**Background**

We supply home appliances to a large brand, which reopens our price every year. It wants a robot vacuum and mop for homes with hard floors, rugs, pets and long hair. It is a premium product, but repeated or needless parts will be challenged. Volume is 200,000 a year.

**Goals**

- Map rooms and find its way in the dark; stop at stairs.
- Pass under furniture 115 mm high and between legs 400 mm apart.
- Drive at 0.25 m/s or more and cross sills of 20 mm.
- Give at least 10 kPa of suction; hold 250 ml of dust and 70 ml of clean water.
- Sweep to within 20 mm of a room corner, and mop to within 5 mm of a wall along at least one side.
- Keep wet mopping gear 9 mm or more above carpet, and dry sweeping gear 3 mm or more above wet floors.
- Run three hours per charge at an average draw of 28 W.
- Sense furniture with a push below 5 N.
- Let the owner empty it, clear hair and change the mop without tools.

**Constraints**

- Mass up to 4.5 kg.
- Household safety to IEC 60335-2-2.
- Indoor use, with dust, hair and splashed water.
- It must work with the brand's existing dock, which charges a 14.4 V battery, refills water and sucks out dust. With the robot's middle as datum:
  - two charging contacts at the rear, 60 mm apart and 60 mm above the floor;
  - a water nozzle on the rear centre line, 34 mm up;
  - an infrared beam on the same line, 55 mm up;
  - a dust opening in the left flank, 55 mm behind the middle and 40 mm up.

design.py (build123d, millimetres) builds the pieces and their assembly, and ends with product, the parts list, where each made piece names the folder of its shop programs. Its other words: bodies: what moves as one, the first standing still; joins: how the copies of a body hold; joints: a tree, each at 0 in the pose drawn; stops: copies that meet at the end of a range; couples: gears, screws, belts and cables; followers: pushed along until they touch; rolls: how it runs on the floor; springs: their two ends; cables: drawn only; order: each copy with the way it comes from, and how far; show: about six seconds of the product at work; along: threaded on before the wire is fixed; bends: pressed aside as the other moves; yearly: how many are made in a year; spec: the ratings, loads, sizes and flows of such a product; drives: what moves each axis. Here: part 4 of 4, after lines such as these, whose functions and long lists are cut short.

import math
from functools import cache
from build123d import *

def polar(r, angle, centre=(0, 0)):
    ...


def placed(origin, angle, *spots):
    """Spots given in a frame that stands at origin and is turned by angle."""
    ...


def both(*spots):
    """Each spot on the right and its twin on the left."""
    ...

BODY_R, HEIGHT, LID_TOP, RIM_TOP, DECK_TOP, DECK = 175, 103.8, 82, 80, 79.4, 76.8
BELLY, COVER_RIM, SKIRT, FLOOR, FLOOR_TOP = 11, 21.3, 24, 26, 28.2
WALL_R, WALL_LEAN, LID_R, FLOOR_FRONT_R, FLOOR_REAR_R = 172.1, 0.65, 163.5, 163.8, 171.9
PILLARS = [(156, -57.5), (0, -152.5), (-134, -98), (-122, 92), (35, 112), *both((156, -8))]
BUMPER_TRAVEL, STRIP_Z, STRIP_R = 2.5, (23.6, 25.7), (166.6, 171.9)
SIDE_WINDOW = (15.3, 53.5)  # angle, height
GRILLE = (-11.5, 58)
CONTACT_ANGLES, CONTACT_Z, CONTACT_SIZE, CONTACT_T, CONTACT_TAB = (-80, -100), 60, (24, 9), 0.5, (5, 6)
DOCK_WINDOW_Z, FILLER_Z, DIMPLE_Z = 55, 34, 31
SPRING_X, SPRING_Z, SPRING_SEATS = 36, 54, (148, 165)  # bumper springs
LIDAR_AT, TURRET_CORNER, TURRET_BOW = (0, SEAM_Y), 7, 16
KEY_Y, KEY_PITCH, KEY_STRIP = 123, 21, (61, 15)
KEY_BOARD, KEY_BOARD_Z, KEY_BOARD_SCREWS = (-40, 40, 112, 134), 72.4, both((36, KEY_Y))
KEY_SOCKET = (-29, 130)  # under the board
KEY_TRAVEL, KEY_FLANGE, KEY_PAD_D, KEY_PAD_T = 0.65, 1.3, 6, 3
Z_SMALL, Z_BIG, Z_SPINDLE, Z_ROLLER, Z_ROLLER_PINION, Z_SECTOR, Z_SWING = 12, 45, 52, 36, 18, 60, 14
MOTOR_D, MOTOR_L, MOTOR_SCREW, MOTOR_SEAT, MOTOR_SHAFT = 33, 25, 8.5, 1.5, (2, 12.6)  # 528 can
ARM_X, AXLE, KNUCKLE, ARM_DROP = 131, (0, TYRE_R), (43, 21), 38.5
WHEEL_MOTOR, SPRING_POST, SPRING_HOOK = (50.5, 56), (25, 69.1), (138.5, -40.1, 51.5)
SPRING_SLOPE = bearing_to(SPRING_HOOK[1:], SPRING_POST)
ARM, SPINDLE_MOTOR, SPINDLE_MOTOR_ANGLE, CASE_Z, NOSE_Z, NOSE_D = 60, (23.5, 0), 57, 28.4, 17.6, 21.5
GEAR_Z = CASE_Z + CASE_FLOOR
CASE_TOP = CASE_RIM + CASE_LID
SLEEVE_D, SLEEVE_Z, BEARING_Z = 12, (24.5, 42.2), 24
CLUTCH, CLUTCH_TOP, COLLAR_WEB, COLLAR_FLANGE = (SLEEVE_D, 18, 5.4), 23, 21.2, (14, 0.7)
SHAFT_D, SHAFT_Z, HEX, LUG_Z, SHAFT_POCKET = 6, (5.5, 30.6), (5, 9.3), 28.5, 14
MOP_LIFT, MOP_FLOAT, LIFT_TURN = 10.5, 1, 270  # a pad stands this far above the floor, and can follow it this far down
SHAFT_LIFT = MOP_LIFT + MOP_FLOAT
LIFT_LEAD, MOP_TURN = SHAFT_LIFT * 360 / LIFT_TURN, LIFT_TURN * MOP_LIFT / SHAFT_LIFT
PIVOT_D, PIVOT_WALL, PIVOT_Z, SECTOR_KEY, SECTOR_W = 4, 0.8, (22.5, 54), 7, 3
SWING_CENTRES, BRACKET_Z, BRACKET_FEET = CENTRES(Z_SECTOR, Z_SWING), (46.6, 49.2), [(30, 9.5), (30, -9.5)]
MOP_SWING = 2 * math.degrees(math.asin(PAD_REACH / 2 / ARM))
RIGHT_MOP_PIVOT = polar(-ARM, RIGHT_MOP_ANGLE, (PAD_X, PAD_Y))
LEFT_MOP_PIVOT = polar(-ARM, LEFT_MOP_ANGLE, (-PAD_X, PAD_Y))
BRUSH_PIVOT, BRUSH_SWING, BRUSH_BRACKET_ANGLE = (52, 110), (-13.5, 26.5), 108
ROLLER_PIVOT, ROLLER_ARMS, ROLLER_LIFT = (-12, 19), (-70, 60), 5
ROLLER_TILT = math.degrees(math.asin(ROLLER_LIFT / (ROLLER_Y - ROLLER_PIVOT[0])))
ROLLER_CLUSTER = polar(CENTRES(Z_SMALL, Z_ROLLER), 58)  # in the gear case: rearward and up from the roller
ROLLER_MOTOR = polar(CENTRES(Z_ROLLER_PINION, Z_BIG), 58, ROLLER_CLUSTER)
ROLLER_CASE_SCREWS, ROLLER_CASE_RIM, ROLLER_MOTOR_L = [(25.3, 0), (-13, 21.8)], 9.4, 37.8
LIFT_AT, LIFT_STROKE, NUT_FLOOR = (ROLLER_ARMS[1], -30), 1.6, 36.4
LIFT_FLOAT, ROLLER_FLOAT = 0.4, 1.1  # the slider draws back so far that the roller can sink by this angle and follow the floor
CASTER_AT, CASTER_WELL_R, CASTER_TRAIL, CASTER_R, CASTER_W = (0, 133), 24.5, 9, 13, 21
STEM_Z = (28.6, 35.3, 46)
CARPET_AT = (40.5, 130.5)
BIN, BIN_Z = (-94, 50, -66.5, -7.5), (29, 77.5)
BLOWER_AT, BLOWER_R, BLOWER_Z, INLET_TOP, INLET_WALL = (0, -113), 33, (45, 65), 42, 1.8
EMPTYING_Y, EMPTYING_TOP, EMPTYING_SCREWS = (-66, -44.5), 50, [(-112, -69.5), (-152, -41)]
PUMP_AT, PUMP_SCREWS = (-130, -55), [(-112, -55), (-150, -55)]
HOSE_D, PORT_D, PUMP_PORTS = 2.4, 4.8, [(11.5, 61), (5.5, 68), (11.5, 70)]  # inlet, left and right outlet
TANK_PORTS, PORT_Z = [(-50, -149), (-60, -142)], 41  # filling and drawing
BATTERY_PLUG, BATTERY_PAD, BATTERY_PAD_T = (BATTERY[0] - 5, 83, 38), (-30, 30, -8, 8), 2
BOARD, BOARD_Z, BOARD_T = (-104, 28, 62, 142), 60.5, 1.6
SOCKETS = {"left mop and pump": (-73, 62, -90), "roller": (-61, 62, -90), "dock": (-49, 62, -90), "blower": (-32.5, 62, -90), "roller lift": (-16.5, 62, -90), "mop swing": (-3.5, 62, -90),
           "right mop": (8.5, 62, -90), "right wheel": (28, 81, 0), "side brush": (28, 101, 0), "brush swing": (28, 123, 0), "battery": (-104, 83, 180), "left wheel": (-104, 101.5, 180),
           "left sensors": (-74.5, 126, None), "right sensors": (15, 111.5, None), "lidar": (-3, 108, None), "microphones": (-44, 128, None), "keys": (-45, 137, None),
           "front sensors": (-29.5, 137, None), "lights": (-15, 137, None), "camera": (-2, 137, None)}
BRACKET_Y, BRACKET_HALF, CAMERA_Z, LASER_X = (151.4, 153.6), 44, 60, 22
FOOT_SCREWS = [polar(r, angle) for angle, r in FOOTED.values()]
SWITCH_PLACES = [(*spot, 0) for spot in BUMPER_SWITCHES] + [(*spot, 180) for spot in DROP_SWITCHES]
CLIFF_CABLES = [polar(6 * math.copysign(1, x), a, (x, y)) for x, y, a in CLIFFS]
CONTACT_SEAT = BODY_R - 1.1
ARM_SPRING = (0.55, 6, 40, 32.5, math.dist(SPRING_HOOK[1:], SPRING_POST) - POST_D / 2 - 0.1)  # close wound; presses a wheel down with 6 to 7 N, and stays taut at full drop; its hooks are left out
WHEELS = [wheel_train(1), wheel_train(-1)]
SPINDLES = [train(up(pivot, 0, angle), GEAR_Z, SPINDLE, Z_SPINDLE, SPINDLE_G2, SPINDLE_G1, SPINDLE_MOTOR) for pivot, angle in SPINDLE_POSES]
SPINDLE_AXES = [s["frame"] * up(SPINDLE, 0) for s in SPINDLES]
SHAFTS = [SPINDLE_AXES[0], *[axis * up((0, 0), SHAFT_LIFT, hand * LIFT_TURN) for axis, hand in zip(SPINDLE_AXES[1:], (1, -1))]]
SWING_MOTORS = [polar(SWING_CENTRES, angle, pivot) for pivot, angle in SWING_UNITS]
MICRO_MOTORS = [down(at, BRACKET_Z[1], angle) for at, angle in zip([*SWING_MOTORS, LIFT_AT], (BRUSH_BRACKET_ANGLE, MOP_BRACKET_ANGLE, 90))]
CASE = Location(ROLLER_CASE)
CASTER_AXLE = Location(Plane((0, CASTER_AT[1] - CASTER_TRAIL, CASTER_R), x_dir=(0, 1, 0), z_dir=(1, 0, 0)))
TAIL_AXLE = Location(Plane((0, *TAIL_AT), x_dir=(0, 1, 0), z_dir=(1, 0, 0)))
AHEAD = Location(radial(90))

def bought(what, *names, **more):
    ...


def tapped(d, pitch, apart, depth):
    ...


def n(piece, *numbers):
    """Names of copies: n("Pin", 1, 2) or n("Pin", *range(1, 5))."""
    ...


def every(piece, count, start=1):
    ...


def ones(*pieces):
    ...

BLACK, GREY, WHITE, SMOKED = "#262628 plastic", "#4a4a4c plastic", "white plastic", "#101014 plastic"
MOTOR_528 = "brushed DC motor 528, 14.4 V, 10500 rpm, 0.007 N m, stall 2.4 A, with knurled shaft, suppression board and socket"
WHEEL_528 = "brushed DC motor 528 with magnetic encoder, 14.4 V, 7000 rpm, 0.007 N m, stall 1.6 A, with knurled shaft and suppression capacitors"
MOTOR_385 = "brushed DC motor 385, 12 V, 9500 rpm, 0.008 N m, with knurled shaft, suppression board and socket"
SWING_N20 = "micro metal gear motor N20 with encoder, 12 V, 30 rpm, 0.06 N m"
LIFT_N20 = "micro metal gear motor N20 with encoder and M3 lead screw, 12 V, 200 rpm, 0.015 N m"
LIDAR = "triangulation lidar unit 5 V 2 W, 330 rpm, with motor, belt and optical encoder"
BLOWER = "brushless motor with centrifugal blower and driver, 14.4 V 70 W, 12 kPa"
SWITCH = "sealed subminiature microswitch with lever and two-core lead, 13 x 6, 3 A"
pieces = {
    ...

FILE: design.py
    **bought(WHEEL_528, "Wheel motor shaft", material="steel", finish="steel", grams=0.4),
    **bought(MOTOR_528, "Spindle motor", material="steel", finish="zinc steel", grams=68, threads=tapped(2.5, 0.45, MOTOR_SCREW, 3)),
    **bought(MOTOR_528, "Spindle motor shaft", material="steel", finish="steel", grams=0.4),
    **bought(MOTOR_385, "Roller motor", material="steel", finish="zinc steel", grams=75, threads=tapped(2.5, 0.45, 8, 3)),
    **bought(MOTOR_385, "Roller motor shaft", material="steel", finish="steel", grams=0.5),
    **bought(SWING_N20, "Swing motor", material="steel", finish="zinc steel", grams=10, threads=tapped(1.6, 0.35, 4.5, 2.4)),
    **bought(SWING_N20, "Swing motor shaft", material="steel", finish="steel", grams=0.6),
    **bought(LIFT_N20, "Lift motor", material="steel", finish="zinc steel", grams=10, threads=tapped(1.6, 0.35, 4.5, 2.4)),
    **bought(LIFT_N20, "Lead screw", material="steel", finish="steel", grams=0.6, threads=[{"male": True, "d": 3, "pitch": 0.5, "from": [0, 0, 1.5], "to": [0, 0, 10.5]}]),
    **bought(LIDAR, "Lidar base", material="ABS", finish=SMOKED, grams=115), **bought(LIDAR, "Lidar rotor", material="ABS", finish=SMOKED, grams=40),
    **bought(BLOWER, "Blower", material="PA6-GF30", finish=SMOKED, grams=150), **bought(BLOWER, "Blower impeller", material="aluminium", finish="aluminium", grams=25),
    **bought("two-channel peristaltic water pump 5 V 1 W, 5 ml/min", "Pump", material="acetal", finish=WHITE, grams=35),  # it shuts its tubes when it stands
    **bought("self-adhesive vent membrane 8 mm, microporous, on a PET backing", "Vent membrane", material="PET", finish="white", grams=0.02),

    **bought("lithium-ion battery pack 4S2P 18650, 14.4 V 6.4 Ah, with protection board, fuse, thermistor and socket", "Battery", material="PVC", finish="#2c5fa8 plastic", grams=397),
    **bought("pleated filter element E11 in a soft TPE frame, 72 x 39 x 10", "Filter", material="TPE", finish="white", grams=14),
    **bought("nylon bristle tuft with a fused root, 46 long", "Bristle tuft", material="nylon bristles", finish="#6a6a6a plastic", grams=0.3, flexible=True),
    **bought("self-adhesive brush pad 8 x 5, 1.6 tall", "Guard tuft", material="felt", finish="grey felt", grams=0.1),
    **bought("refill check valve for 2.4 mm tube", "Filler valve", material="acetal", finish=GREY, grams=1),
    **bought("infrared cliff sensor 3.3 V with window", "Cliff sensor", material="PC", finish="#55555a plastic", grams=3),
    **bought("ultrasonic carpet sensor 300 kHz, 16 mm", "Carpet sensor", material="aluminium", finish="aluminium", grams=5),
    **bought("infrared wall distance sensor 3.3 V", "Wall sensor", material="PC", finish=SMOKED, grams=8),
    **bought("infrared dock receiver 3.3 V with window", "Dock receiver", material="PC", finish=SMOKED, grams=3),
    **bought("boxed loudspeaker 8 ohm 2 W", "Speaker", material="ABS", finish=SMOKED, grams=22),
    **bought("USB colour camera module 5 V, 14 x 14", "Camera", material="PC", finish=SMOKED, grams=4),
    **bought("infrared line laser module 5 V 0.1 W, class 1, 8 x 15", "Line laser", material="brass", finish="brass", grams=4),
    **bought("LED lamp module 5 V 0.3 W, 6 x 12", "Lamp", material="PC", finish=WHITE, grams=1),
    **bought("Linux processor module 5 V 3 W, 26 x 26, with memory, Wi-Fi and audio amplifier", "Processor module", material="FR4", finish="steel", grams=6),
    **bought("self-adhesive thermal pad 22 x 22 x 0.5", "Thermal pad", material="silicone", finish="grey rubber", grams=0.6),
    **bought("microphone array module 3.3 V, three MEMS capsules", "Microphone board", material="FR4", finish="green", grams=6),
    **bought(SWITCH, "Switch", material="PA6", finish=SMOKED, grams=0.8), **bought(SWITCH, "Switch lever", material="stainless spring steel 301", finish="steel", grams=0.1, flexible=True),
}

X, Y, Z, DOWN = [1, 0, 0], [0, 1, 0], [0, 0, 1], [0, 0, -1]
bodies, joins, joints, couples, drives, followers, stops, springs, order = {"frame": ones("Chassis")}, [], [], [], [], [], [], [], []


def point(place, x=0, y=0, z=0):
    return [round(v, 3) for v in (place * Pos(x, y, z)).position]


def joint(name, on, copies, at, axis, kind="hinge", **more):
    """A joint, and the body of the same name that it moves."""
    bodies[name] = copies
    joints.append({"name": name, "type": kind, "on": on, "moves": name, "at": list(at), "axis": axis, **more})


def join(how, host, *copies):
    joins.extend([copy, host, how] for copy in copies)


def put(copies, way=Z, travel=110):
    return {"put": copies, "from": way, "travel": travel}


def against(way):
    return [-v for v in way]


def gear_train(name, on, k, gears, axis, out_gear, count, shaft):
    """Clusters and motor of train k follow its output joint."""
    first, second, motor_pinion = f"Cluster gear-{2 * k - 1}", f"Cluster gear-{2 * k}", f"Motor pinion-{k}"
    driver, wheel = name, out_gear
    for stage, copies, place, big in (("second cluster", [second], gears["clusters"][1], count), ("first cluster", [first], gears["clusters"][0], Z_BIG), ("motor", [motor_pinion, shaft], gears["pinion"], Z_BIG)):
        joint(f"{name} {stage}", on, copies, point(place), axis)
        couples.append({"follows": f"{name} {stage}", "drive": driver, "ratio": -big / Z_SMALL, "between": [copies[0], wheel]})
        driver, wheel = f"{name} {stage}", copies[0]
    join("press", shaft, motor_pinion)


# Wheels
for k, (hand, w) in enumerate(zip(("Right", "Left"), WHEELS), 1):
    name, arm, out, side = f"{hand.lower()} wheel", f"{hand.lower()} arm", [w["side"], 0, 0], w["side"]
    case, cover, housing = ones(f"{hand} wheel arm", f"{hand} arm cover", f"{hand} wheel housing")
    motor, shaft, gear, axle, inner, outer, hub, tyre, pin, spring = [f"{piece}-{k}" for piece in ("Wheel motor", "Wheel motor shaft", "Wheel gear", "Wheel axle", "Wheel bearing inner", "Wheel bearing outer", "Wheel hub", "Tyre", "Knuckle pin", "Arm spring")]
    pins, motor_screws, screws = every("Gear pin", 2, 2 * k - 1), every("Motor screw", 2, 2 * k - 1), every("Arm screw", 3, 3 * k - 2)
    joint(arm, "frame", [case, cover, motor, outer, *pins, *motor_screws, *screws], (side * ARM_X, *KNUCKLE), X, range=[0, ARM_DROP], lifted=True)
    joint(name, arm, [gear, axle, inner, hub, tyre], (side * ARM_X, *AXLE), X)
    gear_train(name, arm, k, w, X, gear, Z_BIG, shaft)
    join("press", case, outer, *pins)
    join("press", axle, gear, hub, inner)  # gear and hub sit on knurls; the inner ring only slips on and is shut in between them
    join("overmould", hub, tyre)
    join("press", "Chassis-1", pin)
    stops += [{"joint": arm, "at": 0, "between": [case, housing]}, {"joint": arm, "at": ARM_DROP, "between": [case, "Chassis-1"]}]
    springs.append({"copy": spring, "from": ["frame", [side * SPRING_HOOK[0], *SPRING_HOOK[1:]]], "to": [arm, [side * SPRING_HOOK[0], *polar(ARM_SPRING[4], SPRING_SLOPE, SPRING_HOOK[1:])]]})
    drives.append({"joint": name, "by": [motor, shaft], "rated": 0.28, "peak": 0.66, "speed": 480})
    order += [{"group": f"{name} and tyre", "steps": [{"put": [hub]}, {"put": [tyre], "in_place": "poured"}]},
              {"group": arm, "steps": [{"put": [case]}, put([inner, outer], out, 25), put([motor, shaft], against(out), 40), put(motor_screws, out, 20), put(pins, out, 20), put([axle], out, 40), put([gear], out, 20),
                                       put(n("Cluster gear", 2 * k), out, 20), put(n("Cluster gear", 2 * k - 1), out, 20), put(n("Motor pinion", k), out, 20), put([cover], out, 20), put(screws, out, 20),
                                       put([f"@{name} and tyre"], against(out), 35)]}]

# Spindle drives: side brush, right mop, left mop
SPINDLE_TOOLS = [ones("Brush hub", "Brush arms", "Brush screw") + every("Bristle tuft", 3)] + [n("Mop disc", k) + n("Hook tape", k) + n("Mop cloth", k) + n("Mop magnet", k) for k in (1, 2)]
SPINDLE_KINDS = [("side brush", "Right lift gear-1", "Brush spring-1", 1, 1), ("right mop", "Right lift gear-2", "Mop spring-1", 1, -1), ("left mop", "Left lift gear-1", "Mop spring-2", -1, -1)]
for k, (s, (name, sleeve, spring, hand, way)) in enumerate(zip(SPINDLES, SPINDLE_KINDS), 1):
    case, lid, motor, shaft, spindle = [f"{piece}-{k}" for piece in ("Spindle case", "Spindle lid", "Spindle motor", "Spindle motor shaft", "Lift shaft")]
    clutch, collar, inner, outer = [f"{piece}-{k}" for piece in ("One-way clutch", "Clutch collar", "Sleeve bearing inner", "Sleeve bearing outer")]
    pins, motor_screws, screws = every("Gear pin", 2, 2 * k + 3), every("Motor screw", 2, 2 * k + 3), every("Case screw", 3, 3 * k - 2)
    axis, on = SPINDLE_AXES[k - 1], f"{name} swing" if k < 3 else "frame"
    if k < 3:
        sector, swing_pinion, swing_motor, swing_shaft = [f"{piece}-{k}" for piece in ("Swing sector", "Swing pinion", "Swing motor", "Swing motor shaft")]
        joint(on, "frame", [case, lid, motor, clutch, outer, spring, sector, *pins, *motor_screws, *screws], point(s["frame"], z=GEAR_Z), Z, range=list(BRUSH_SWING) if k == 1 else [0, MOP_SWING])
        joint(f"{on} motor", "frame", [swing_pinion, swing_shaft], (*SWING_MOTORS[k - 1], CASE_TOP), Z)
        couples.append({"follows": f"{on} motor", "drive": on, "ratio": -Z_SECTOR / Z_SWING, "between": [swing_pinion, sector]})
        drives.append({"joint": on, "by": [swing_motor, swing_shaft], "rated": 0.22, "peak": 0.5, "speed": 40})
        join("press", swing_shaft, swing_pinion)
        order.append({"group": f"{on} drive", "steps": [{"put": n("Swing bracket", k)}, put([swing_motor, swing_shaft], Z, 20), put(every("Micro motor screw", 2, 2 * k - 1), DOWN, 15), put([swing_pinion], DOWN, 15)]})
    joint(name, on, [sleeve, inner], point(axis, z=GEAR_Z), Z)
    # The lift has no motor of its own. In reverse the clutch locks collar and shaft, and the ramp lifts the lug with 0.05 N m; the braked motor keeps it up.
    # Forward, the spring takes the lug down the ramp, the pocket's wall drives it, and the clutch runs free.
    joint(f"{name} lift", name, [spindle, *SPINDLE_TOOLS[k - 1]], point(axis, z=LUG_Z), Z, "screw", pitch=hand * LIFT_LEAD, range=sorted([0, hand * way * LIFT_TURN]), holds_by=[clutch, collar], lifted=k > 1)
    joint(f"{name} collar", f"{name} lift", [collar], point(axis, z=CLUTCH_TOP), Z, "slide", range=sorted([0, -way * SHAFT_LIFT]))
    followers.append({"joint": f"{name} collar", "between": [collar, clutch], "toward": -1})
    gear_train(name, on, k + 2, s, Z, sleeve, Z_SPINDLE, shaft)
    join("press", case, clutch, outer, *pins)
    join("press", sleeve, inner)
    join("glue", "Chassis-1", f"Pivot tube-{k}")
    springs.append({"copy": spring, "from": [f"{name} lift", point(SHAFTS[k - 1], z=SHAFT_POCKET)], "to": [on, point(axis, z=SLEEVE_Z[1] + 0.2)]})
    drives.append({"joint": name, "by": [motor, shaft], "rated": 0.25, "peak": 0.4, "speed": 900})
    order += [{"group": f"{name} motor", "steps": [{"put": [lid]}, put([motor, shaft], Z, 25), put(motor_screws, DOWN, 20), put(n("Motor pinion", k + 2), DOWN, 20)]},
              {"group": f"{name} drive", "steps": [{"put": [case]}, put([clutch], DOWN, 15), put([collar], Z, 30), put([inner, outer], Z, 30), put(pins, Z, 20), put([sleeve], Z, 30), put([spindle], Z, 45), put([spring], Z, 35),
                                                   put(n("Cluster gear", 2 * k + 4), Z, 20), put(n("Cluster gear", 2 * k + 3), Z, 20), put([f"@{name} motor"], Z, 20), put(screws, Z, 40)]}]
for k in (1, 2):
    join("glue", f"Mop disc-{k}", f"Mop magnet-{k}")
    join("magnet", f"Lift shaft-{k + 1}", f"Mop magnet-{k}")
    join("glue", f"Mop disc-{k}", f"Hook tape-{k}")
    join("sew", f"Hook tape-{k}", f"Mop cloth-{k}")  # its hooks hold in the cloth's loops
    order.append({"group": f"pad {k}", "steps": [{"put": n("Mop disc", k)}, put(n("Mop magnet", k), Z, 15), put(n("Hook tape", k), DOWN, 15), put(n("Mop cloth", k), DOWN, 15)]})
join("overmould", "Brush hub-1", "Brush arms-1")
joins += [["Brush arms-1", tuft, "overmould"] for tuft in every("Bristle tuft", 3)]

# Roller and its lift
joint("roller lift", "frame", ones("Roller housing", "Roller guard", "Scraper lip", "Snout seal", "Roller gear case", "Roller gear cover", "Roller motor", "Idle bearing outer", "Bearing block")
      + every("Guard tuft", 4) + every("Gear case screw", 2) + ["Gear pin-11", "Motor screw-11", "Motor screw-12", "Sleeve bearing outer-4"], (0, *ROLLER_PIVOT), X, range=[-ROLLER_FLOAT, ROLLER_TILT + 0.1], lifted=True)
joint("roller", "roller lift", ones("Roller gear", "Roller core", "Roller sleeve", "Roller drive cap", "Roller idle cap", "Roller pin", "Idle bearing inner") + ["Sleeve bearing inner-4"], point(CASE), X)
joint("roller cluster", "roller lift", ["Cluster gear-11"], point(CASE, *ROLLER_CLUSTER), X)
joint("roller motor", "roller lift", ones("Roller pinion", "Roller motor shaft"), point(CASE, *ROLLER_MOTOR), X)
joint("lift slider", "frame", ones("Lift slider"), (*LIFT_AT, FLOOR_TOP), DOWN, "slide", range=[-LIFT_FLOAT, LIFT_STROKE], lifted=True)
joint("lift screw", "frame", ones("Lead screw"), (*LIFT_AT, BRACKET_Z[1]), Z)
couples += [{"follows": "roller cluster", "drive": "roller", "ratio": -Z_ROLLER / Z_SMALL, "between": ["Cluster gear-11", "Roller gear-1"]},
            {"follows": "roller motor", "drive": "roller cluster", "ratio": -Z_BIG / Z_ROLLER_PINION, "between": ["Roller pinion-1", "Cluster gear-11"]},
            {"follows": "lift screw", "drive": "lift slider", "ratio": 360 / 0.5, "between": ["Lead screw-1", "Lift slider-1"]}]
followers.append({"joint": "roller lift", "between": ones("Roller housing", "Lift slider"), "toward": -1})
stops += [{"joint": "lift slider", "at": -LIFT_FLOAT, "between": ones("Lift slider", "Lift bracket")}, {"joint": "lift slider", "at": LIFT_STROKE, "between": ones("Lift slider", "Chassis")}]
drives += [{"joint": "roller", "by": ones("Roller motor", "Roller motor shaft"), "rated": 0.05, "peak": 0.15, "speed": 6600},
           {"joint": "lift slider", "by": ones("Lift motor", "Lead screw"), "rated": 30, "peak": 60, "speed": 1.5}]
join("press", "Roller gear case-1", "Sleeve bearing outer-4", "Gear pin-11")
join("press", "Roller gear-1", "Sleeve bearing inner-4")
join("press", "Roller motor shaft-1", "Roller pinion-1")
join("glue", "Roller core-1", "Roller drive cap-1", "Roller idle cap-1")
join("overmould", "Roller core-1", "Roller sleeve-1")
join("press", "Roller pin-1", "Roller idle cap-1", "Idle bearing inner-1")
join("press", "Bearing block-1", "Idle bearing outer-1")
join("press", "Roller housing-1", "Snout seal-1")
join("snap", "Roller housing-1", "Roller guard-1")
join("glue", "Roller guard-1", "Scraper lip-1", *every("Guard tuft", 4))

# Caster, tail roller, bumper, lidar, blower, lid and bin
joint("caster swivel", "frame", ones("Caster shell", "Caster stem", "Caster axle"), (*CASTER_AT, STEM_Z[1]), Z)
joint("caster roll", "caster swivel", ones("Caster roller"), point(CASTER_AXLE), X)
joint("tail roll", "frame", ones("Tail roller"), point(TAIL_AXLE), X)
joint("bumper", "frame", ones("Bumper", "Long bumper strip", "Short bumper strip", "Front window") + every("Strip screw", 6), (0, BODY_R, STRIP_Z[0]), against(Y), "slide", range=[0, BUMPER_TRAVEL])
joint("keys", "frame", ones("Key strip"), (0, KEY_Y, LID_TOP), DOWN, "slide", range=[0, KEY_TRAVEL], holds_by=ones("Key pad", "Key strip"))
joint("lidar", "frame", ones("Lidar rotor"), (*LIDAR_AT, DECK_TOP), Z)
joint("blower", "frame", ones("Blower impeller"), (*BLOWER_AT, BLOWER_Z[1]), Z)
joint("lid", "frame", ones("Lid") + every("Lid magnet", 4, 5), (0, 0, DECK_TOP), Z, "slide", range=[0, 60], loose=True)
joint("bin", "frame", ones("Bin", "Bin cover", "Filter", "Emptying flap"), (0, BIN[3], BIN_Z[0]), Z, "slide", range=[0, 55], loose=True, after={"lid": 60})
stops += [{"joint": "keys", "at": 0, "between": ones("Key strip", "Front panel")}, {"joint": "keys", "at": KEY_TRAVEL, "between": ones("Key strip", "Key board")}]
stops += [{"joint": "bumper", "at": at, "between": ones("Long bumper strip", "Chassis")} for at in (0, BUMPER_TRAVEL)]
springs += [{"copy": f"Bumper spring-{k}", "from": ["frame", point(AHEAD, *spot, SPRING_SEATS[0])], "to": ["bumper", point(AHEAD, *spot, SPRING_SEATS[1])]} for k, spot in enumerate(both((SPRING_X, SPRING_Z)), 1)]
springs += [{"copy": f"Key pad-{k}", "from": ["frame", [*spot, KEY_BOARD_Z + BOARD_T]], "to": ["keys", [*spot, KEY_BOARD_Z + BOARD_T + KEY_PAD_T]]} for k, spot in enumerate(both((KEY_PITCH / 2, KEY_Y)), 1)]
drives += [{"joint": "lidar", "by": ones("Lidar base", "Lidar rotor"), "rated": 0.004, "peak": 0.01, "speed": 1980},
           {"joint": "blower", "by": ones("Blower", "Blower impeller"), "rated": 0.009, "peak": 0.012, "speed": 330000}]
join("press", "Caster shell-1", "Caster stem-1", "Caster axle-1")
join("press", "Tail block-1", "Tail axle-1")
join("weld", "Bumper-1", "Front window-1")
join("weld", "Turret frame-1", "Turret cap-1")
join("weld", "Tank-1", "Tank lid-1")
join("glue", "Turret cap-1", "Microphone board-1")
join("glue", "Key board-1", *every("Key pad", 2))
join("solder", "Main board-1", "Processor module-1")
join("glue", "Thermal pad-1", "Processor module-1", "Heat spreader-1")
join("glue", "Deck-1", *every("Lid magnet", 4))
join("glue", "Lid-1", *every("Lid magnet", 4, 5))
join("weld", "Bin-1", "Bin cover-1")
join("press", "Bin-1", "Filter-1")  # by its soft frame; the bin is emptied by hand through this window
join("glue", "Bin-1", "Emptying flap-1")  # along its top only: the blower sucks it shut, and the dock sucks it open
join("glue", "Emptying duct-1", "Port gasket-1")
join("glue", "Battery-1", "Battery pad-1")
join("glue", "Tank lid-1", "Vent membrane-1")
join("glue", "Inlet duct-1", "Filter gasket-1")
join("glue", "Blower-1", *every("Blower mount", 2))
join("glue", "Blower-1", "Exhaust duct-1")  # the joint is wrapped with sealing tape
join("glue", "Rear wall-1", "Filler valve-1", "Dock receiver-1")
join("press", "Rear wall-1", *every("Charging contact", 2))
join("glue", "Sensor bracket-1", "Camera-1", "Lamp-1", *every("Line laser", 2))
join("press", "Carpet sensor sleeve-1", "Carpet sensor-1", "Chassis-1")

order += [
    {"group": "roller module", "steps": [
        {"put": ones("Roller housing")}, put(ones("Snout seal"), against(Y), 20),
        {"group": "roller drive", "steps": [{"put": ones("Roller gear case")}, put(["Sleeve bearing inner-4", "Sleeve bearing outer-4"], against(X), 20), put(ones("Roller motor", "Roller motor shaft"), X, 25),
                                            put(["Motor screw-11", "Motor screw-12", "Gear pin-11"], against(X), 20), *[put([copy], against(X), 20) for copy in ("Roller gear-1", "Cluster gear-11", "Roller pinion-1", "Roller gear cover-1")]]},
        put(["@roller drive"], against(X), 55), put(every("Gear case screw", 2), against(X), 25)]},
    {"group": "roller", "steps": [{"put": ones("Roller core")}, {"put": ones("Roller sleeve"), "in_place": "poured"}, put(ones("Roller drive cap"), against(X), 20), put(ones("Roller idle cap"), X, 20), put(ones("Roller pin"), X, 20),
                                  put(ones("Idle bearing inner", "Idle bearing outer"), X, 15), put(ones("Bearing block"), X, 15)]},
    {"group": "guard", "steps": [{"put": ones("Roller guard")}, put(ones("Scraper lip"), DOWN, 10), put(every("Guard tuft", 4), DOWN, 10)]},
    {"group": "lift", "steps": [{"put": ones("Lift bracket")}, put(ones("Lift motor", "Lead screw"), Z, 20), put(n("Micro motor screw", 5, 6), DOWN, 15), put(ones("Lift slider"), DOWN, 15)]},
    {"group": "side brush", "steps": [{"put": ones("Brush hub")}, put(every("Bristle tuft", 3), DOWN, 10), {"put": ones("Brush arms"), "in_place": "poured"}]},
    {"group": "caster", "steps": [{"put": ones("Caster shell")}, put(ones("Caster roller"), DOWN, 35), put(ones("Caster axle"), X, 45)]},
    {"group": "tail", "steps": [{"put": ones("Tail block")}, put(ones("Tail roller"), DOWN, 15), put(ones("Tail axle"), X, 45)]},
    {"group": "tank", "steps": [{"put": ones("Tank lid")}, put(ones("Vent membrane"), DOWN, 10), put(ones("Tank"), DOWN, 10)]},
    {"group": "emptying duct", "steps": [{"put": ones("Emptying duct")}, put(ones("Port gasket"), X, 10)]},
    {"group": "battery", "steps": [{"put": ones("Battery")}, put(ones("Battery pad"), Z, 10)]},
    {"group": "inlet", "steps": [{"put": ones("Inlet duct")}, put(ones("Filter gasket"), Y, 10)]},
    {"group": "blower", "steps": [{"put": ones("Blower", "Blower impeller")}, put(ones("Exhaust duct"), X, 20), put(n("Blower mount", 1), DOWN, 15), put(n("Blower mount", 2), Z, 20)]},
    {"group": "rear wall", "steps": [{"put": ones("Rear wall")}, put(ones("Filler valve", "Dock receiver"), Y, 15), *[put(n("Charging contact", k), [*polar(1, a), 0], 15) for k, a in enumerate(CONTACT_ANGLES, 1)]]},
    {"group": "front sensors", "steps": [{"put": ones("Sensor bracket")}, put(ones("Camera", "Lamp") + every("Line laser", 2), against(Y), 25)]},
    {"group": "carpet sensor", "steps": [{"put": ones("Carpet sensor sleeve")}, put(ones("Carpet sensor"), DOWN, 20)]},
    {"group": "bumper", "steps": [{"put": ones("Bumper")}, put(ones("Front window"), against(Y), 20)]},
    {"group": "turret", "steps": [{"put": ones("Turret cap")}, put(ones("Microphone board"), DOWN, 15), put(ones("Turret frame"), DOWN, 15)]},
    {"group": "deck", "steps": [{"put": ones("Deck")}, put(every("Lid magnet", 4), Z, 15), put(ones("Key board"), DOWN, 60), put(n("Board screw", 5, 6), DOWN, 60), put(every("Key pad", 2), Z, 15),
                                put(ones("Key strip"), Z, 15), put(ones("Front panel"), Z, 15), put(every("Panel screw", 6), DOWN, 60), put(["@turret"], DOWN, 80), put(ones("Lidar base", "Lidar rotor"), DOWN, 80), put(every("Lidar screw", 4), DOWN, 60)]},
    {"group": "main board", "steps": [{"put": ones("Main board")}, *[put([copy], Z, 15) for copy in ones("Processor module", "Thermal pad", "Heat spreader")]]},
    {"group": "bin", "steps": [{"put": ones("Bin")}, put(ones("Bin cover"), Z, 20), put(ones("Emptying flap"), against(X), 10), put(ones("Filter"), against(Y), 20)]},
    {"group": "lid", "steps": [{"put": ones("Lid")}, put(every("Lid magnet", 4, 5), DOWN, 10)]},

    {"put": ones("Chassis")}, put(every("Pivot tube", 3)), *[put(n("Switch", k) + n("Switch lever", k)) for k in range(1, 5)], put(every("Switch screw", 4)),
    *[{"put": [f"@{arm}"], "path": [[0, -6, 0], [0, 0, 90]]} for arm in ("right arm", "left arm")],
    put(n("Knuckle pin", 1), X, 70), put(n("Knuckle pin", 2), against(X), 70),
    put(every("Arm spring", 2)), put(ones("Right wheel housing", "Left wheel housing")), put(every("Housing screw", 6)),
    put(["@roller module"], DOWN), put(["@caster"], DOWN), put(ones("Caster stem")), put(["@tail"], DOWN), put(every("Tail screw", 2)),
    put(ones("Swing cover"), DOWN), put(n("Belly screw", 2, 3, 4), DOWN),
    put(["@side brush drive"]), put(["@right mop drive"]), put(["@left mop drive"]), put(every("Foot screw", 2), DOWN),
    put(every("Swing sector", 2)), put(["@side brush swing drive"]), put(["@right mop swing drive"]), put(["@lift"]), put(every("Bracket screw", 6)),
    put(["@inlet"]), put(["@emptying duct"]), put(every("Duct screw", 5)), put(ones("Pump")), put(every("Pump screw", 2)),
    put(["@blower"]), put(ones("Clamp ring")), put(n("Duct screw", 6, 7)),
    put(["@tank"]), put(every("Tank screw", 2), DOWN), put(ones("Speaker", "Wall sensor")), put(every("Unit screw", 2)),
    put(["@rear wall"]), put(every("Wall screw", 4), DOWN), put(["@front sensors"]), put(["@main board"]), put(every("Board screw", 4)),
    put(["@deck"]), put(every("Deck screw", len(PILLARS)), DOWN),
    put(every("Bumper spring", 2), Y, 40), put(["@bumper"], Y, 190), put(ones("Long bumper strip", "Short bumper strip"), DOWN), put(every("Strip screw", 6), DOWN),
    put(every("Cliff sensor", 4), DOWN), put(["@carpet sensor"], DOWN), put(["@battery"], DOWN), put(ones("Bottom cover"), DOWN), put(every("Cover screw", 4) + ones("Belly screw"), DOWN),
    {"put": ["@roller"], "path": [[5.2, 0, 0], [0, 0, -60]]}, put(["@guard"], DOWN), put(["@side brush"], DOWN), put(ones("Brush screw"), DOWN),
    put(["@pad 1"], DOWN), put(["@pad 2"], DOWN), put(["@bin"]), put(["@lid"]),
]


# ---------------------------------------------------------------- leads and hoses

BEND = 3.5  # radius, in diameters
PLUS, MINUS, HOSE = ["red rubber"], ["black rubber"], ["clear"]
PAIR, LOOM = PLUS + MINUS, PLUS + MINUS + ["grey rubber"]  # a loom's grey strand holds its signal cores


def course(d, corners):
    """Points and directions along straight runs from corner to corner, with round bends."""
    corners = [Vector(corner) for corner in corners]
    ways = [(b - a).normalized() for a, b in zip(corners, corners[1:])]
    stations = [(corners[0], ways[0])]
    for corner, coming, going in zip(corners[1:], ways, ways[1:]):
        half = math.radians(coming.get_angle(going)) / 2
        back, belly = BEND * d * math.tan(half), BEND * d * (1 / math.cos(half) - 1)
        crown = [(corner + (going - coming).normalized() * belly, (coming + going).normalized())] if half > 0.35 else []
        for station in [(corner - coming * back, coming), *crown, (corner + going * back, going)]:
            if (station[0] - stations[-1][0]).length > d / 5 and (station[0] - corners[-1]).length > d / 5:
                stations.append(station)
    return [*stations, (corners[-1], ways[-1])]


def lead(colours, d, *corners, on="frame"):
    """Strands of these colours, side by side in a bundle of diameter d. Its start is fixed to the body named."""
    stations, count = course(d, corners), len(colours)
    thick = {1: 1, 2: 0.5, 3: 0.46}[count] * d
    strands, side = [{"d": round(thick, 2), "finish": colour, "through": []} for colour in colours], Plane((0, 0, 0), z_dir=stations[0][1]).x_dir
    for k, (spot, way) in enumerate(stations):
        side = (side - way * side.dot(way)).normalized()
        for j, strand in enumerate(strands):
            u, v = polar((d - thick) / 2, 360 * j / count)
            strand["through"].append(["frame" if k else on, *[[round(c, 3) for c in vector] for vector in (spot + side * u + way.cross(side) * v, way)]])
    return strands


def plug(name, along=0, high=2.4, deep=1):
    """Where a lead enters a socket of the main board."""
    x, y, facing = SOCKETS[name]
    return (x + along, y + 0.8, BOARD_Z + BOARD_T + 3.4) if facing is None else (*placed((x, y), facing, (-deep, along))[0], BOARD_Z + BOARD_T + high)


def motor_socket(k):
    return point(SPINDLES[k]["frame"], SPINDLE_MOTOR[0] - 4, 0, CASE_TOP + MOTOR_L + 3.8)


def encoder_pads(k, side):
    return point(MICRO_MOTORS[k], 6 * side, 0, -24.5)


def pump_port(k):
    return PUMP_AT[0] + PUMP_PORTS[k][0], PUMP_AT[1] - 14, PUMP_PORTS[k][1]


def switch_outlet(k):
    x, y, angle = SWITCH_PLACES[k]
    return *placed((x, y), angle, (math.copysign(4, x), -1))[0], FLOOR_TOP + 1.8


# Rails on the main board:
#   14.4 V, 6 A at work: from the battery (own protection and thermistor) through a 10 A fuse. The dock holds the charger, which feeds it through a diode.
#   5 V, 3 A: TPS5430 from 14.4 V, for the processor module, lidar, camera, lasers, lamp and pump.
#   3.3 V, 0.8 A: AMS1117 from 5 V, for the controller, encoders, sensors, microphones and keys.
# Eight brushed motors have a DRV8871 bridge on 14.4 V, limited to 0.85 A (wheels), 0.7 A (spindles) or 0.4 A (gear motors).
# The roller's is a DRV8870, limited to 1.9 A by a shunt that the controller reads: it stops a jammed roller.
# The 12 V motors get their voltage by PWM. The encoders and switches go to the controller's inputs.
# The controller stops a turn, or backing anywhere but into the dock, as soon as the wheel encoders show it slowing.
# The blower carries its own driver (14.4 V, 5 A, PWM in, tacho out); an AO3400 each switches the pump, the two lasers and the lamp. The power key stops all drives.
# Leads that name the same socket share one keyed JST plug. The plugs and the cable ties aren't drawn
cables = [
    *lead(LOOM, 4, BATTERY_PLUG, (-119, 83, 38), (-119, 83, 67), plug("battery", high=5, deep=9)),  # battery: plus, minus, thermistor
    *lead(PLUS, 1.4, (*polar(CONTACT_SEAT - CONTACT_TAB[1], CONTACT_ANGLES[0]), CONTACT_Z + 5), (28, -149, 67), (77, -20, 67), (-52, 56, 65), plug("dock", -3.75, 3.5, 6)),  # right contact
    *lead(MINUS, 1.4, (*polar(CONTACT_SEAT - CONTACT_TAB[1], CONTACT_ANGLES[1]), CONTACT_Z + 5), (-29, -160, 65), (-60, -160, 45), (-125, -109, 42), (-103, -38, 67), (-102, -8, 72), (-55, 46, 73), (-50, 59, 65), plug("dock", -1.25, 3.5, 6)),  # left contact
    *lead(LOOM, 1.4, (7, 5.25 - WALL_R, DOCK_WINDOW_Z), (7, -164, 55), (28, -139, 67), (73, -19, 59), (-46, 56, 65), plug("dock", 2.5, 3.5, 6)),  # dock receiver
    *lead(LOOM, 3, (11, BLOWER_AT[1], BLOWER_Z[1] + 9.7), (38, -109, 74.5), (73, -20, 63), (-31, 58, 66), plug("blower", high=3.5, deep=6)),  # blower
    *lead(LOOM, 2.2, (ARM_X - MOTOR_L - 3.3, WHEEL_MOTOR[0], 46), (102.5, 30, 46), (102.5, 30, 71), (104, 81, 71), (40, 81, 64.5), plug("right wheel"), on="right arm"),  # right wheel: motor and encoder; the loop gives the arm its drop
    *lead(LOOM, 2.2, (MOTOR_L + 3.3 - ARM_X, WHEEL_MOTOR[0], 46), (-102.5, 30, 46), (-102.5, 30, 71), (-104, 74, 71), (-115, 90, 72), (-115, 101.5, 64.5), plug("left wheel"), on="left arm"),  # left wheel
    *lead(PAIR, 2, point(CASE, ROLLER_MOTOR[0] - 4, ROLLER_MOTOR[1], -ROLLER_MOTOR_L - 3.8), (-43, 26, 54), (-60, 56, 64), plug("roller"), on="roller lift"),  # roller motor
    *lead(PAIR, 2, motor_socket(0), (65, 110, 73), (34, 102, 65), plug("side brush"), on="side brush swing"),  # side brush motor, led over its pivot
    *lead(PAIR, 2, motor_socket(1), (84, -50, 73), (9, 58, 64), plug("right mop"), on="right mop swing"),  # right mop motor, led over its pivot
    *lead(PAIR, 2, motor_socket(2), (-111, -90, 73), (-99, -5, 75), (-76, 56, 65), plug("left mop and pump", -2)),  # left mop motor
    *lead(PAIR, 1.8, (PUMP_AT[0] - 16, PUMP_AT[1], EMPTYING_TOP + 15), (-153, -56, 65), (-151, -66, 59), (-106, -65, 54), (-100, -8, 69), (-73, 14, 72), plug("left mop and pump", 2)),  # pump
    *lead(LOOM, 1.8, encoder_pads(0, -1), (48, 121, 73), (34, 122, 65), plug("brush swing")),  # brush swing: motor and encoder
    *lead(LOOM, 1.8, encoder_pads(1, 1), (82, -10, 75), (-2, 53, 65), plug("mop swing")),  # mop swing: motor and encoder
    *lead(LOOM, 1.8, encoder_pads(2, 1), (58, -10, 73), (-15, 53, 64), plug("roller lift")),  # roller lift: motor and encoder
    *lead(LOOM, 1.8, (0, LIDAR_AT[1] + 29.5, HEIGHT - 2.9), (0, 94, 65), (-76, 72, 68), (-92, 95, 72), (-89, 128, 72), (-45, 129, 72), plug("microphones")),  # microphones, with a loop that lets the deck lift
    *lead(LOOM, 1.4, (KEY_SOCKET[0], KEY_SOCKET[1] + 2.6, KEY_BOARD_Z - 1.5), (-29, 139, 71.5), (-83.5, 138.5, 69), (-83, 121, 68), (-45, 137, 71), plug("keys")),  # key board, likewise
    *lead(LOOM, 1.4, (0, BRACKET_Y[0] - 1.2, CAMERA_Z + 7), (0, 150, 71), (-2, 139, 73), plug("camera")),  # camera
    *lead(LOOM, 1.4, (-41.9, LIDAR_AT[1], 72.5), (-83, 60, 73), (-83.5, 75, 73), (-33, 87, 65), (-3, 108, 71), plug("lidar")),  # lidar, with a loop that lets the deck lift
    *lead(PAIR, 1.8, (LASER_X, BRACKET_Y[0] - 3, CAMERA_Z + 4), (21, 149, 73), (-11, 137, 76), plug("lights", 2.5)),  # right laser
    *lead(PAIR, 1.8, (-LASER_X, BRACKET_Y[0] - 3, CAMERA_Z + 4), (-22, 148.5, 65), (-20, 152, 75.5), (-16, 137.5, 75), plug("lights", -2.5)),  # left laser
    *lead(PAIR, 1.8, (0, BRACKET_Y[0], CAMERA_Z - 15), (0, 145, 46), (-4, 143, 71), (-15, 139, 73), plug("lights")),  # lamp
    *lead(LOOM, 1.4, (*CLIFF_CABLES[0], FLOOR), (54, 146, 66), (-24, 138, 76), plug("front sensors", 4)),  # front right cliff
    *lead(LOOM, 1.4, (*polar(5, -45, CARPET_AT), 24), (43, 126, 34), (4, 148, 66), (-28, 139, 74), plug("front sensors", 1.4)),  # carpet sensor
    *lead(PAIR, 1.8, switch_outlet(0), (24, 148, 31), (-13, 149, 67), (-31, 139, 73.5), plug("front sensors", -1.4)),  # right bumper switch
    *lead(PAIR, 1.8, switch_outlet(1), (-25, 146, 30), (-29, 150, 69), (-33, 139, 74), plug("front sensors", -4)),  # left bumper switch
    *lead(LOOM, 1.4, (*CLIFF_CABLES[1], FLOOR), (-62, 144, 63), (-72, 128, 73), plug("left sensors", 2.5)),  # front left cliff
    *lead(LOOM, 1.4, (*CLIFF_CABLES[3], FLOOR), (-157, 26, 73), (-152, 69, 71), (-102, 119, 75), (-75, 126, 72), plug("left sensors")),  # left cliff
    *lead(PAIR, 1.8, switch_outlet(3), (-129, 75, 30), (-116, 89, 42), (-106, 115, 67), (-78, 127, 72), plug("left sensors", -2.5)),  # left drop switch
    *lead(LOOM, 1.4, (*CLIFF_CABLES[2], FLOOR), (156, 19, 30), (152, 71, 66), (11, 111, 74), plug("right sensors", -4)),  # right cliff
    *lead(LOOM, 1.4, (*placed(FOOT_SCREWS[1], SIDE_WINDOW[0], (4.5, 13))[0], SIDE_WINDOW[1]), (151, 72, 56), (75, 96, 74), (14, 112, 71), plug("right sensors", -1.4)),  # wall sensor
    *lead(PAIR, 1.8, switch_outlet(2), (131, 73.5, 30), (131, 73.5, 55), (90, 86, 71), (21, 103, 71), (16.5, 111.5, 71), plug("right sensors", 1.4)),  # right drop switch
    *lead(PAIR, 1.8, (*placed(FOOT_SCREWS[0], GRILLE[0], (3, -5))[0], GRILLE[1]), (149, -48, 58), (108, -53, 51), (44, 104, 75), (20, 112.5, 73), plug("right sensors", 4)),  # speaker
    *lead(HOSE, HOSE_D, (0, 5.15 - WALL_R, FILLER_Z), (-1, -160, 34), (-49, -149, 33), (*TANK_PORTS[0], PORT_Z)),  # filling
    *lead(HOSE, HOSE_D, (*TANK_PORTS[1], PORT_Z), (-61, -142, 33), (-92, -142, 35), (-121, -119, 54), pump_port(0)),  # suction
    *lead(HOSE, HOSE_D, pump_port(1), (-123, -84, 67), (*LEFT_MOP_PIVOT, PIVOT_Z[1])),  # left mop
    *lead(HOSE, HOSE_D, pump_port(2), (-118, -78, 69), (-76, -71, 44), (-42, -90, 41), (-14, -82, 64), (36, -81, 75), (85, -52, 70), (*RIGHT_MOP_PIVOT, PIVOT_Z[1])),  # right mop
]

product = {
    "name": "Robot vacuum cleaner and mop",
    "yearly": 200000,
    "pieces": pieces, "bodies": bodies, "joins": joins, "joints": joints, "couples": couples, "followers": followers, "drives": drives, "stops": stops, "springs": springs, "cables": cables, "order": order,
    "bends": [["Snout seal-1", "Bin-1"], ["Switch lever-1", "Bumper-1"], ["Switch lever-2", "Bumper-1"], ["Switch lever-3", "Right wheel arm-1"], ["Switch lever-4", "Left wheel arm-1"],
              ["Brush arms-1", "Bottom cover-1"],  # the raised brush, which the controller keeps swung in, grazes the cover
              *[[tuft, cover] for tuft in every("Bristle tuft", 3) for cover in ones("Bottom cover", "Roller guard")]],
    "rolls": {"along": Y, "wheels": [["right wheel", "Tyre-1"], ["left wheel", "Tyre-2"], ["caster roll", "Caster roller-1"]]},
    "show": [
        {"move": {"lidar": 1440, "right mop": MOP_TURN, "right mop lift": -MOP_TURN, "left mop": -MOP_TURN, "left mop lift": MOP_TURN}, "seconds": 1},
        {"move": {"roll": 200, "lidar": 2880, "roller": 1440, "side brush": 480, "right mop": 660, "left mop": -660, "side brush swing": BRUSH_SWING[1], "right mop swing": MOP_SWING}, "seconds": 2, "steady": True},
        {"move": {"roll": 400, "lidar": 4320, "roller": 2880, "side brush": 960, "right mop": 1080, "left mop": -1080, "side brush swing": BRUSH_SWING[0], "right mop swing": 0}, "seconds": 2, "steady": True},
        {"move": {"lidar": 5760, "side brush": 960 - LIFT_TURN, "side brush lift": LIFT_TURN, "right mop": 1080 - MOP_TURN, "right mop lift": 0, "left mop": MOP_TURN - 1080, "left mop lift": 0,
                  "lift slider": LIFT_STROKE}, "seconds": 1},
    ],
    "spec": {"size": [None, None, HEIGHT], "grams": 4070, "volts": 14.4, "watts": 28, "run_hours": 3,
             "flows": [{"of": "air", "in": [0, 8, 46], "out": [90, -132, 58], "bore": 8}]},  # from the roller's snout to the exhaust horn
}
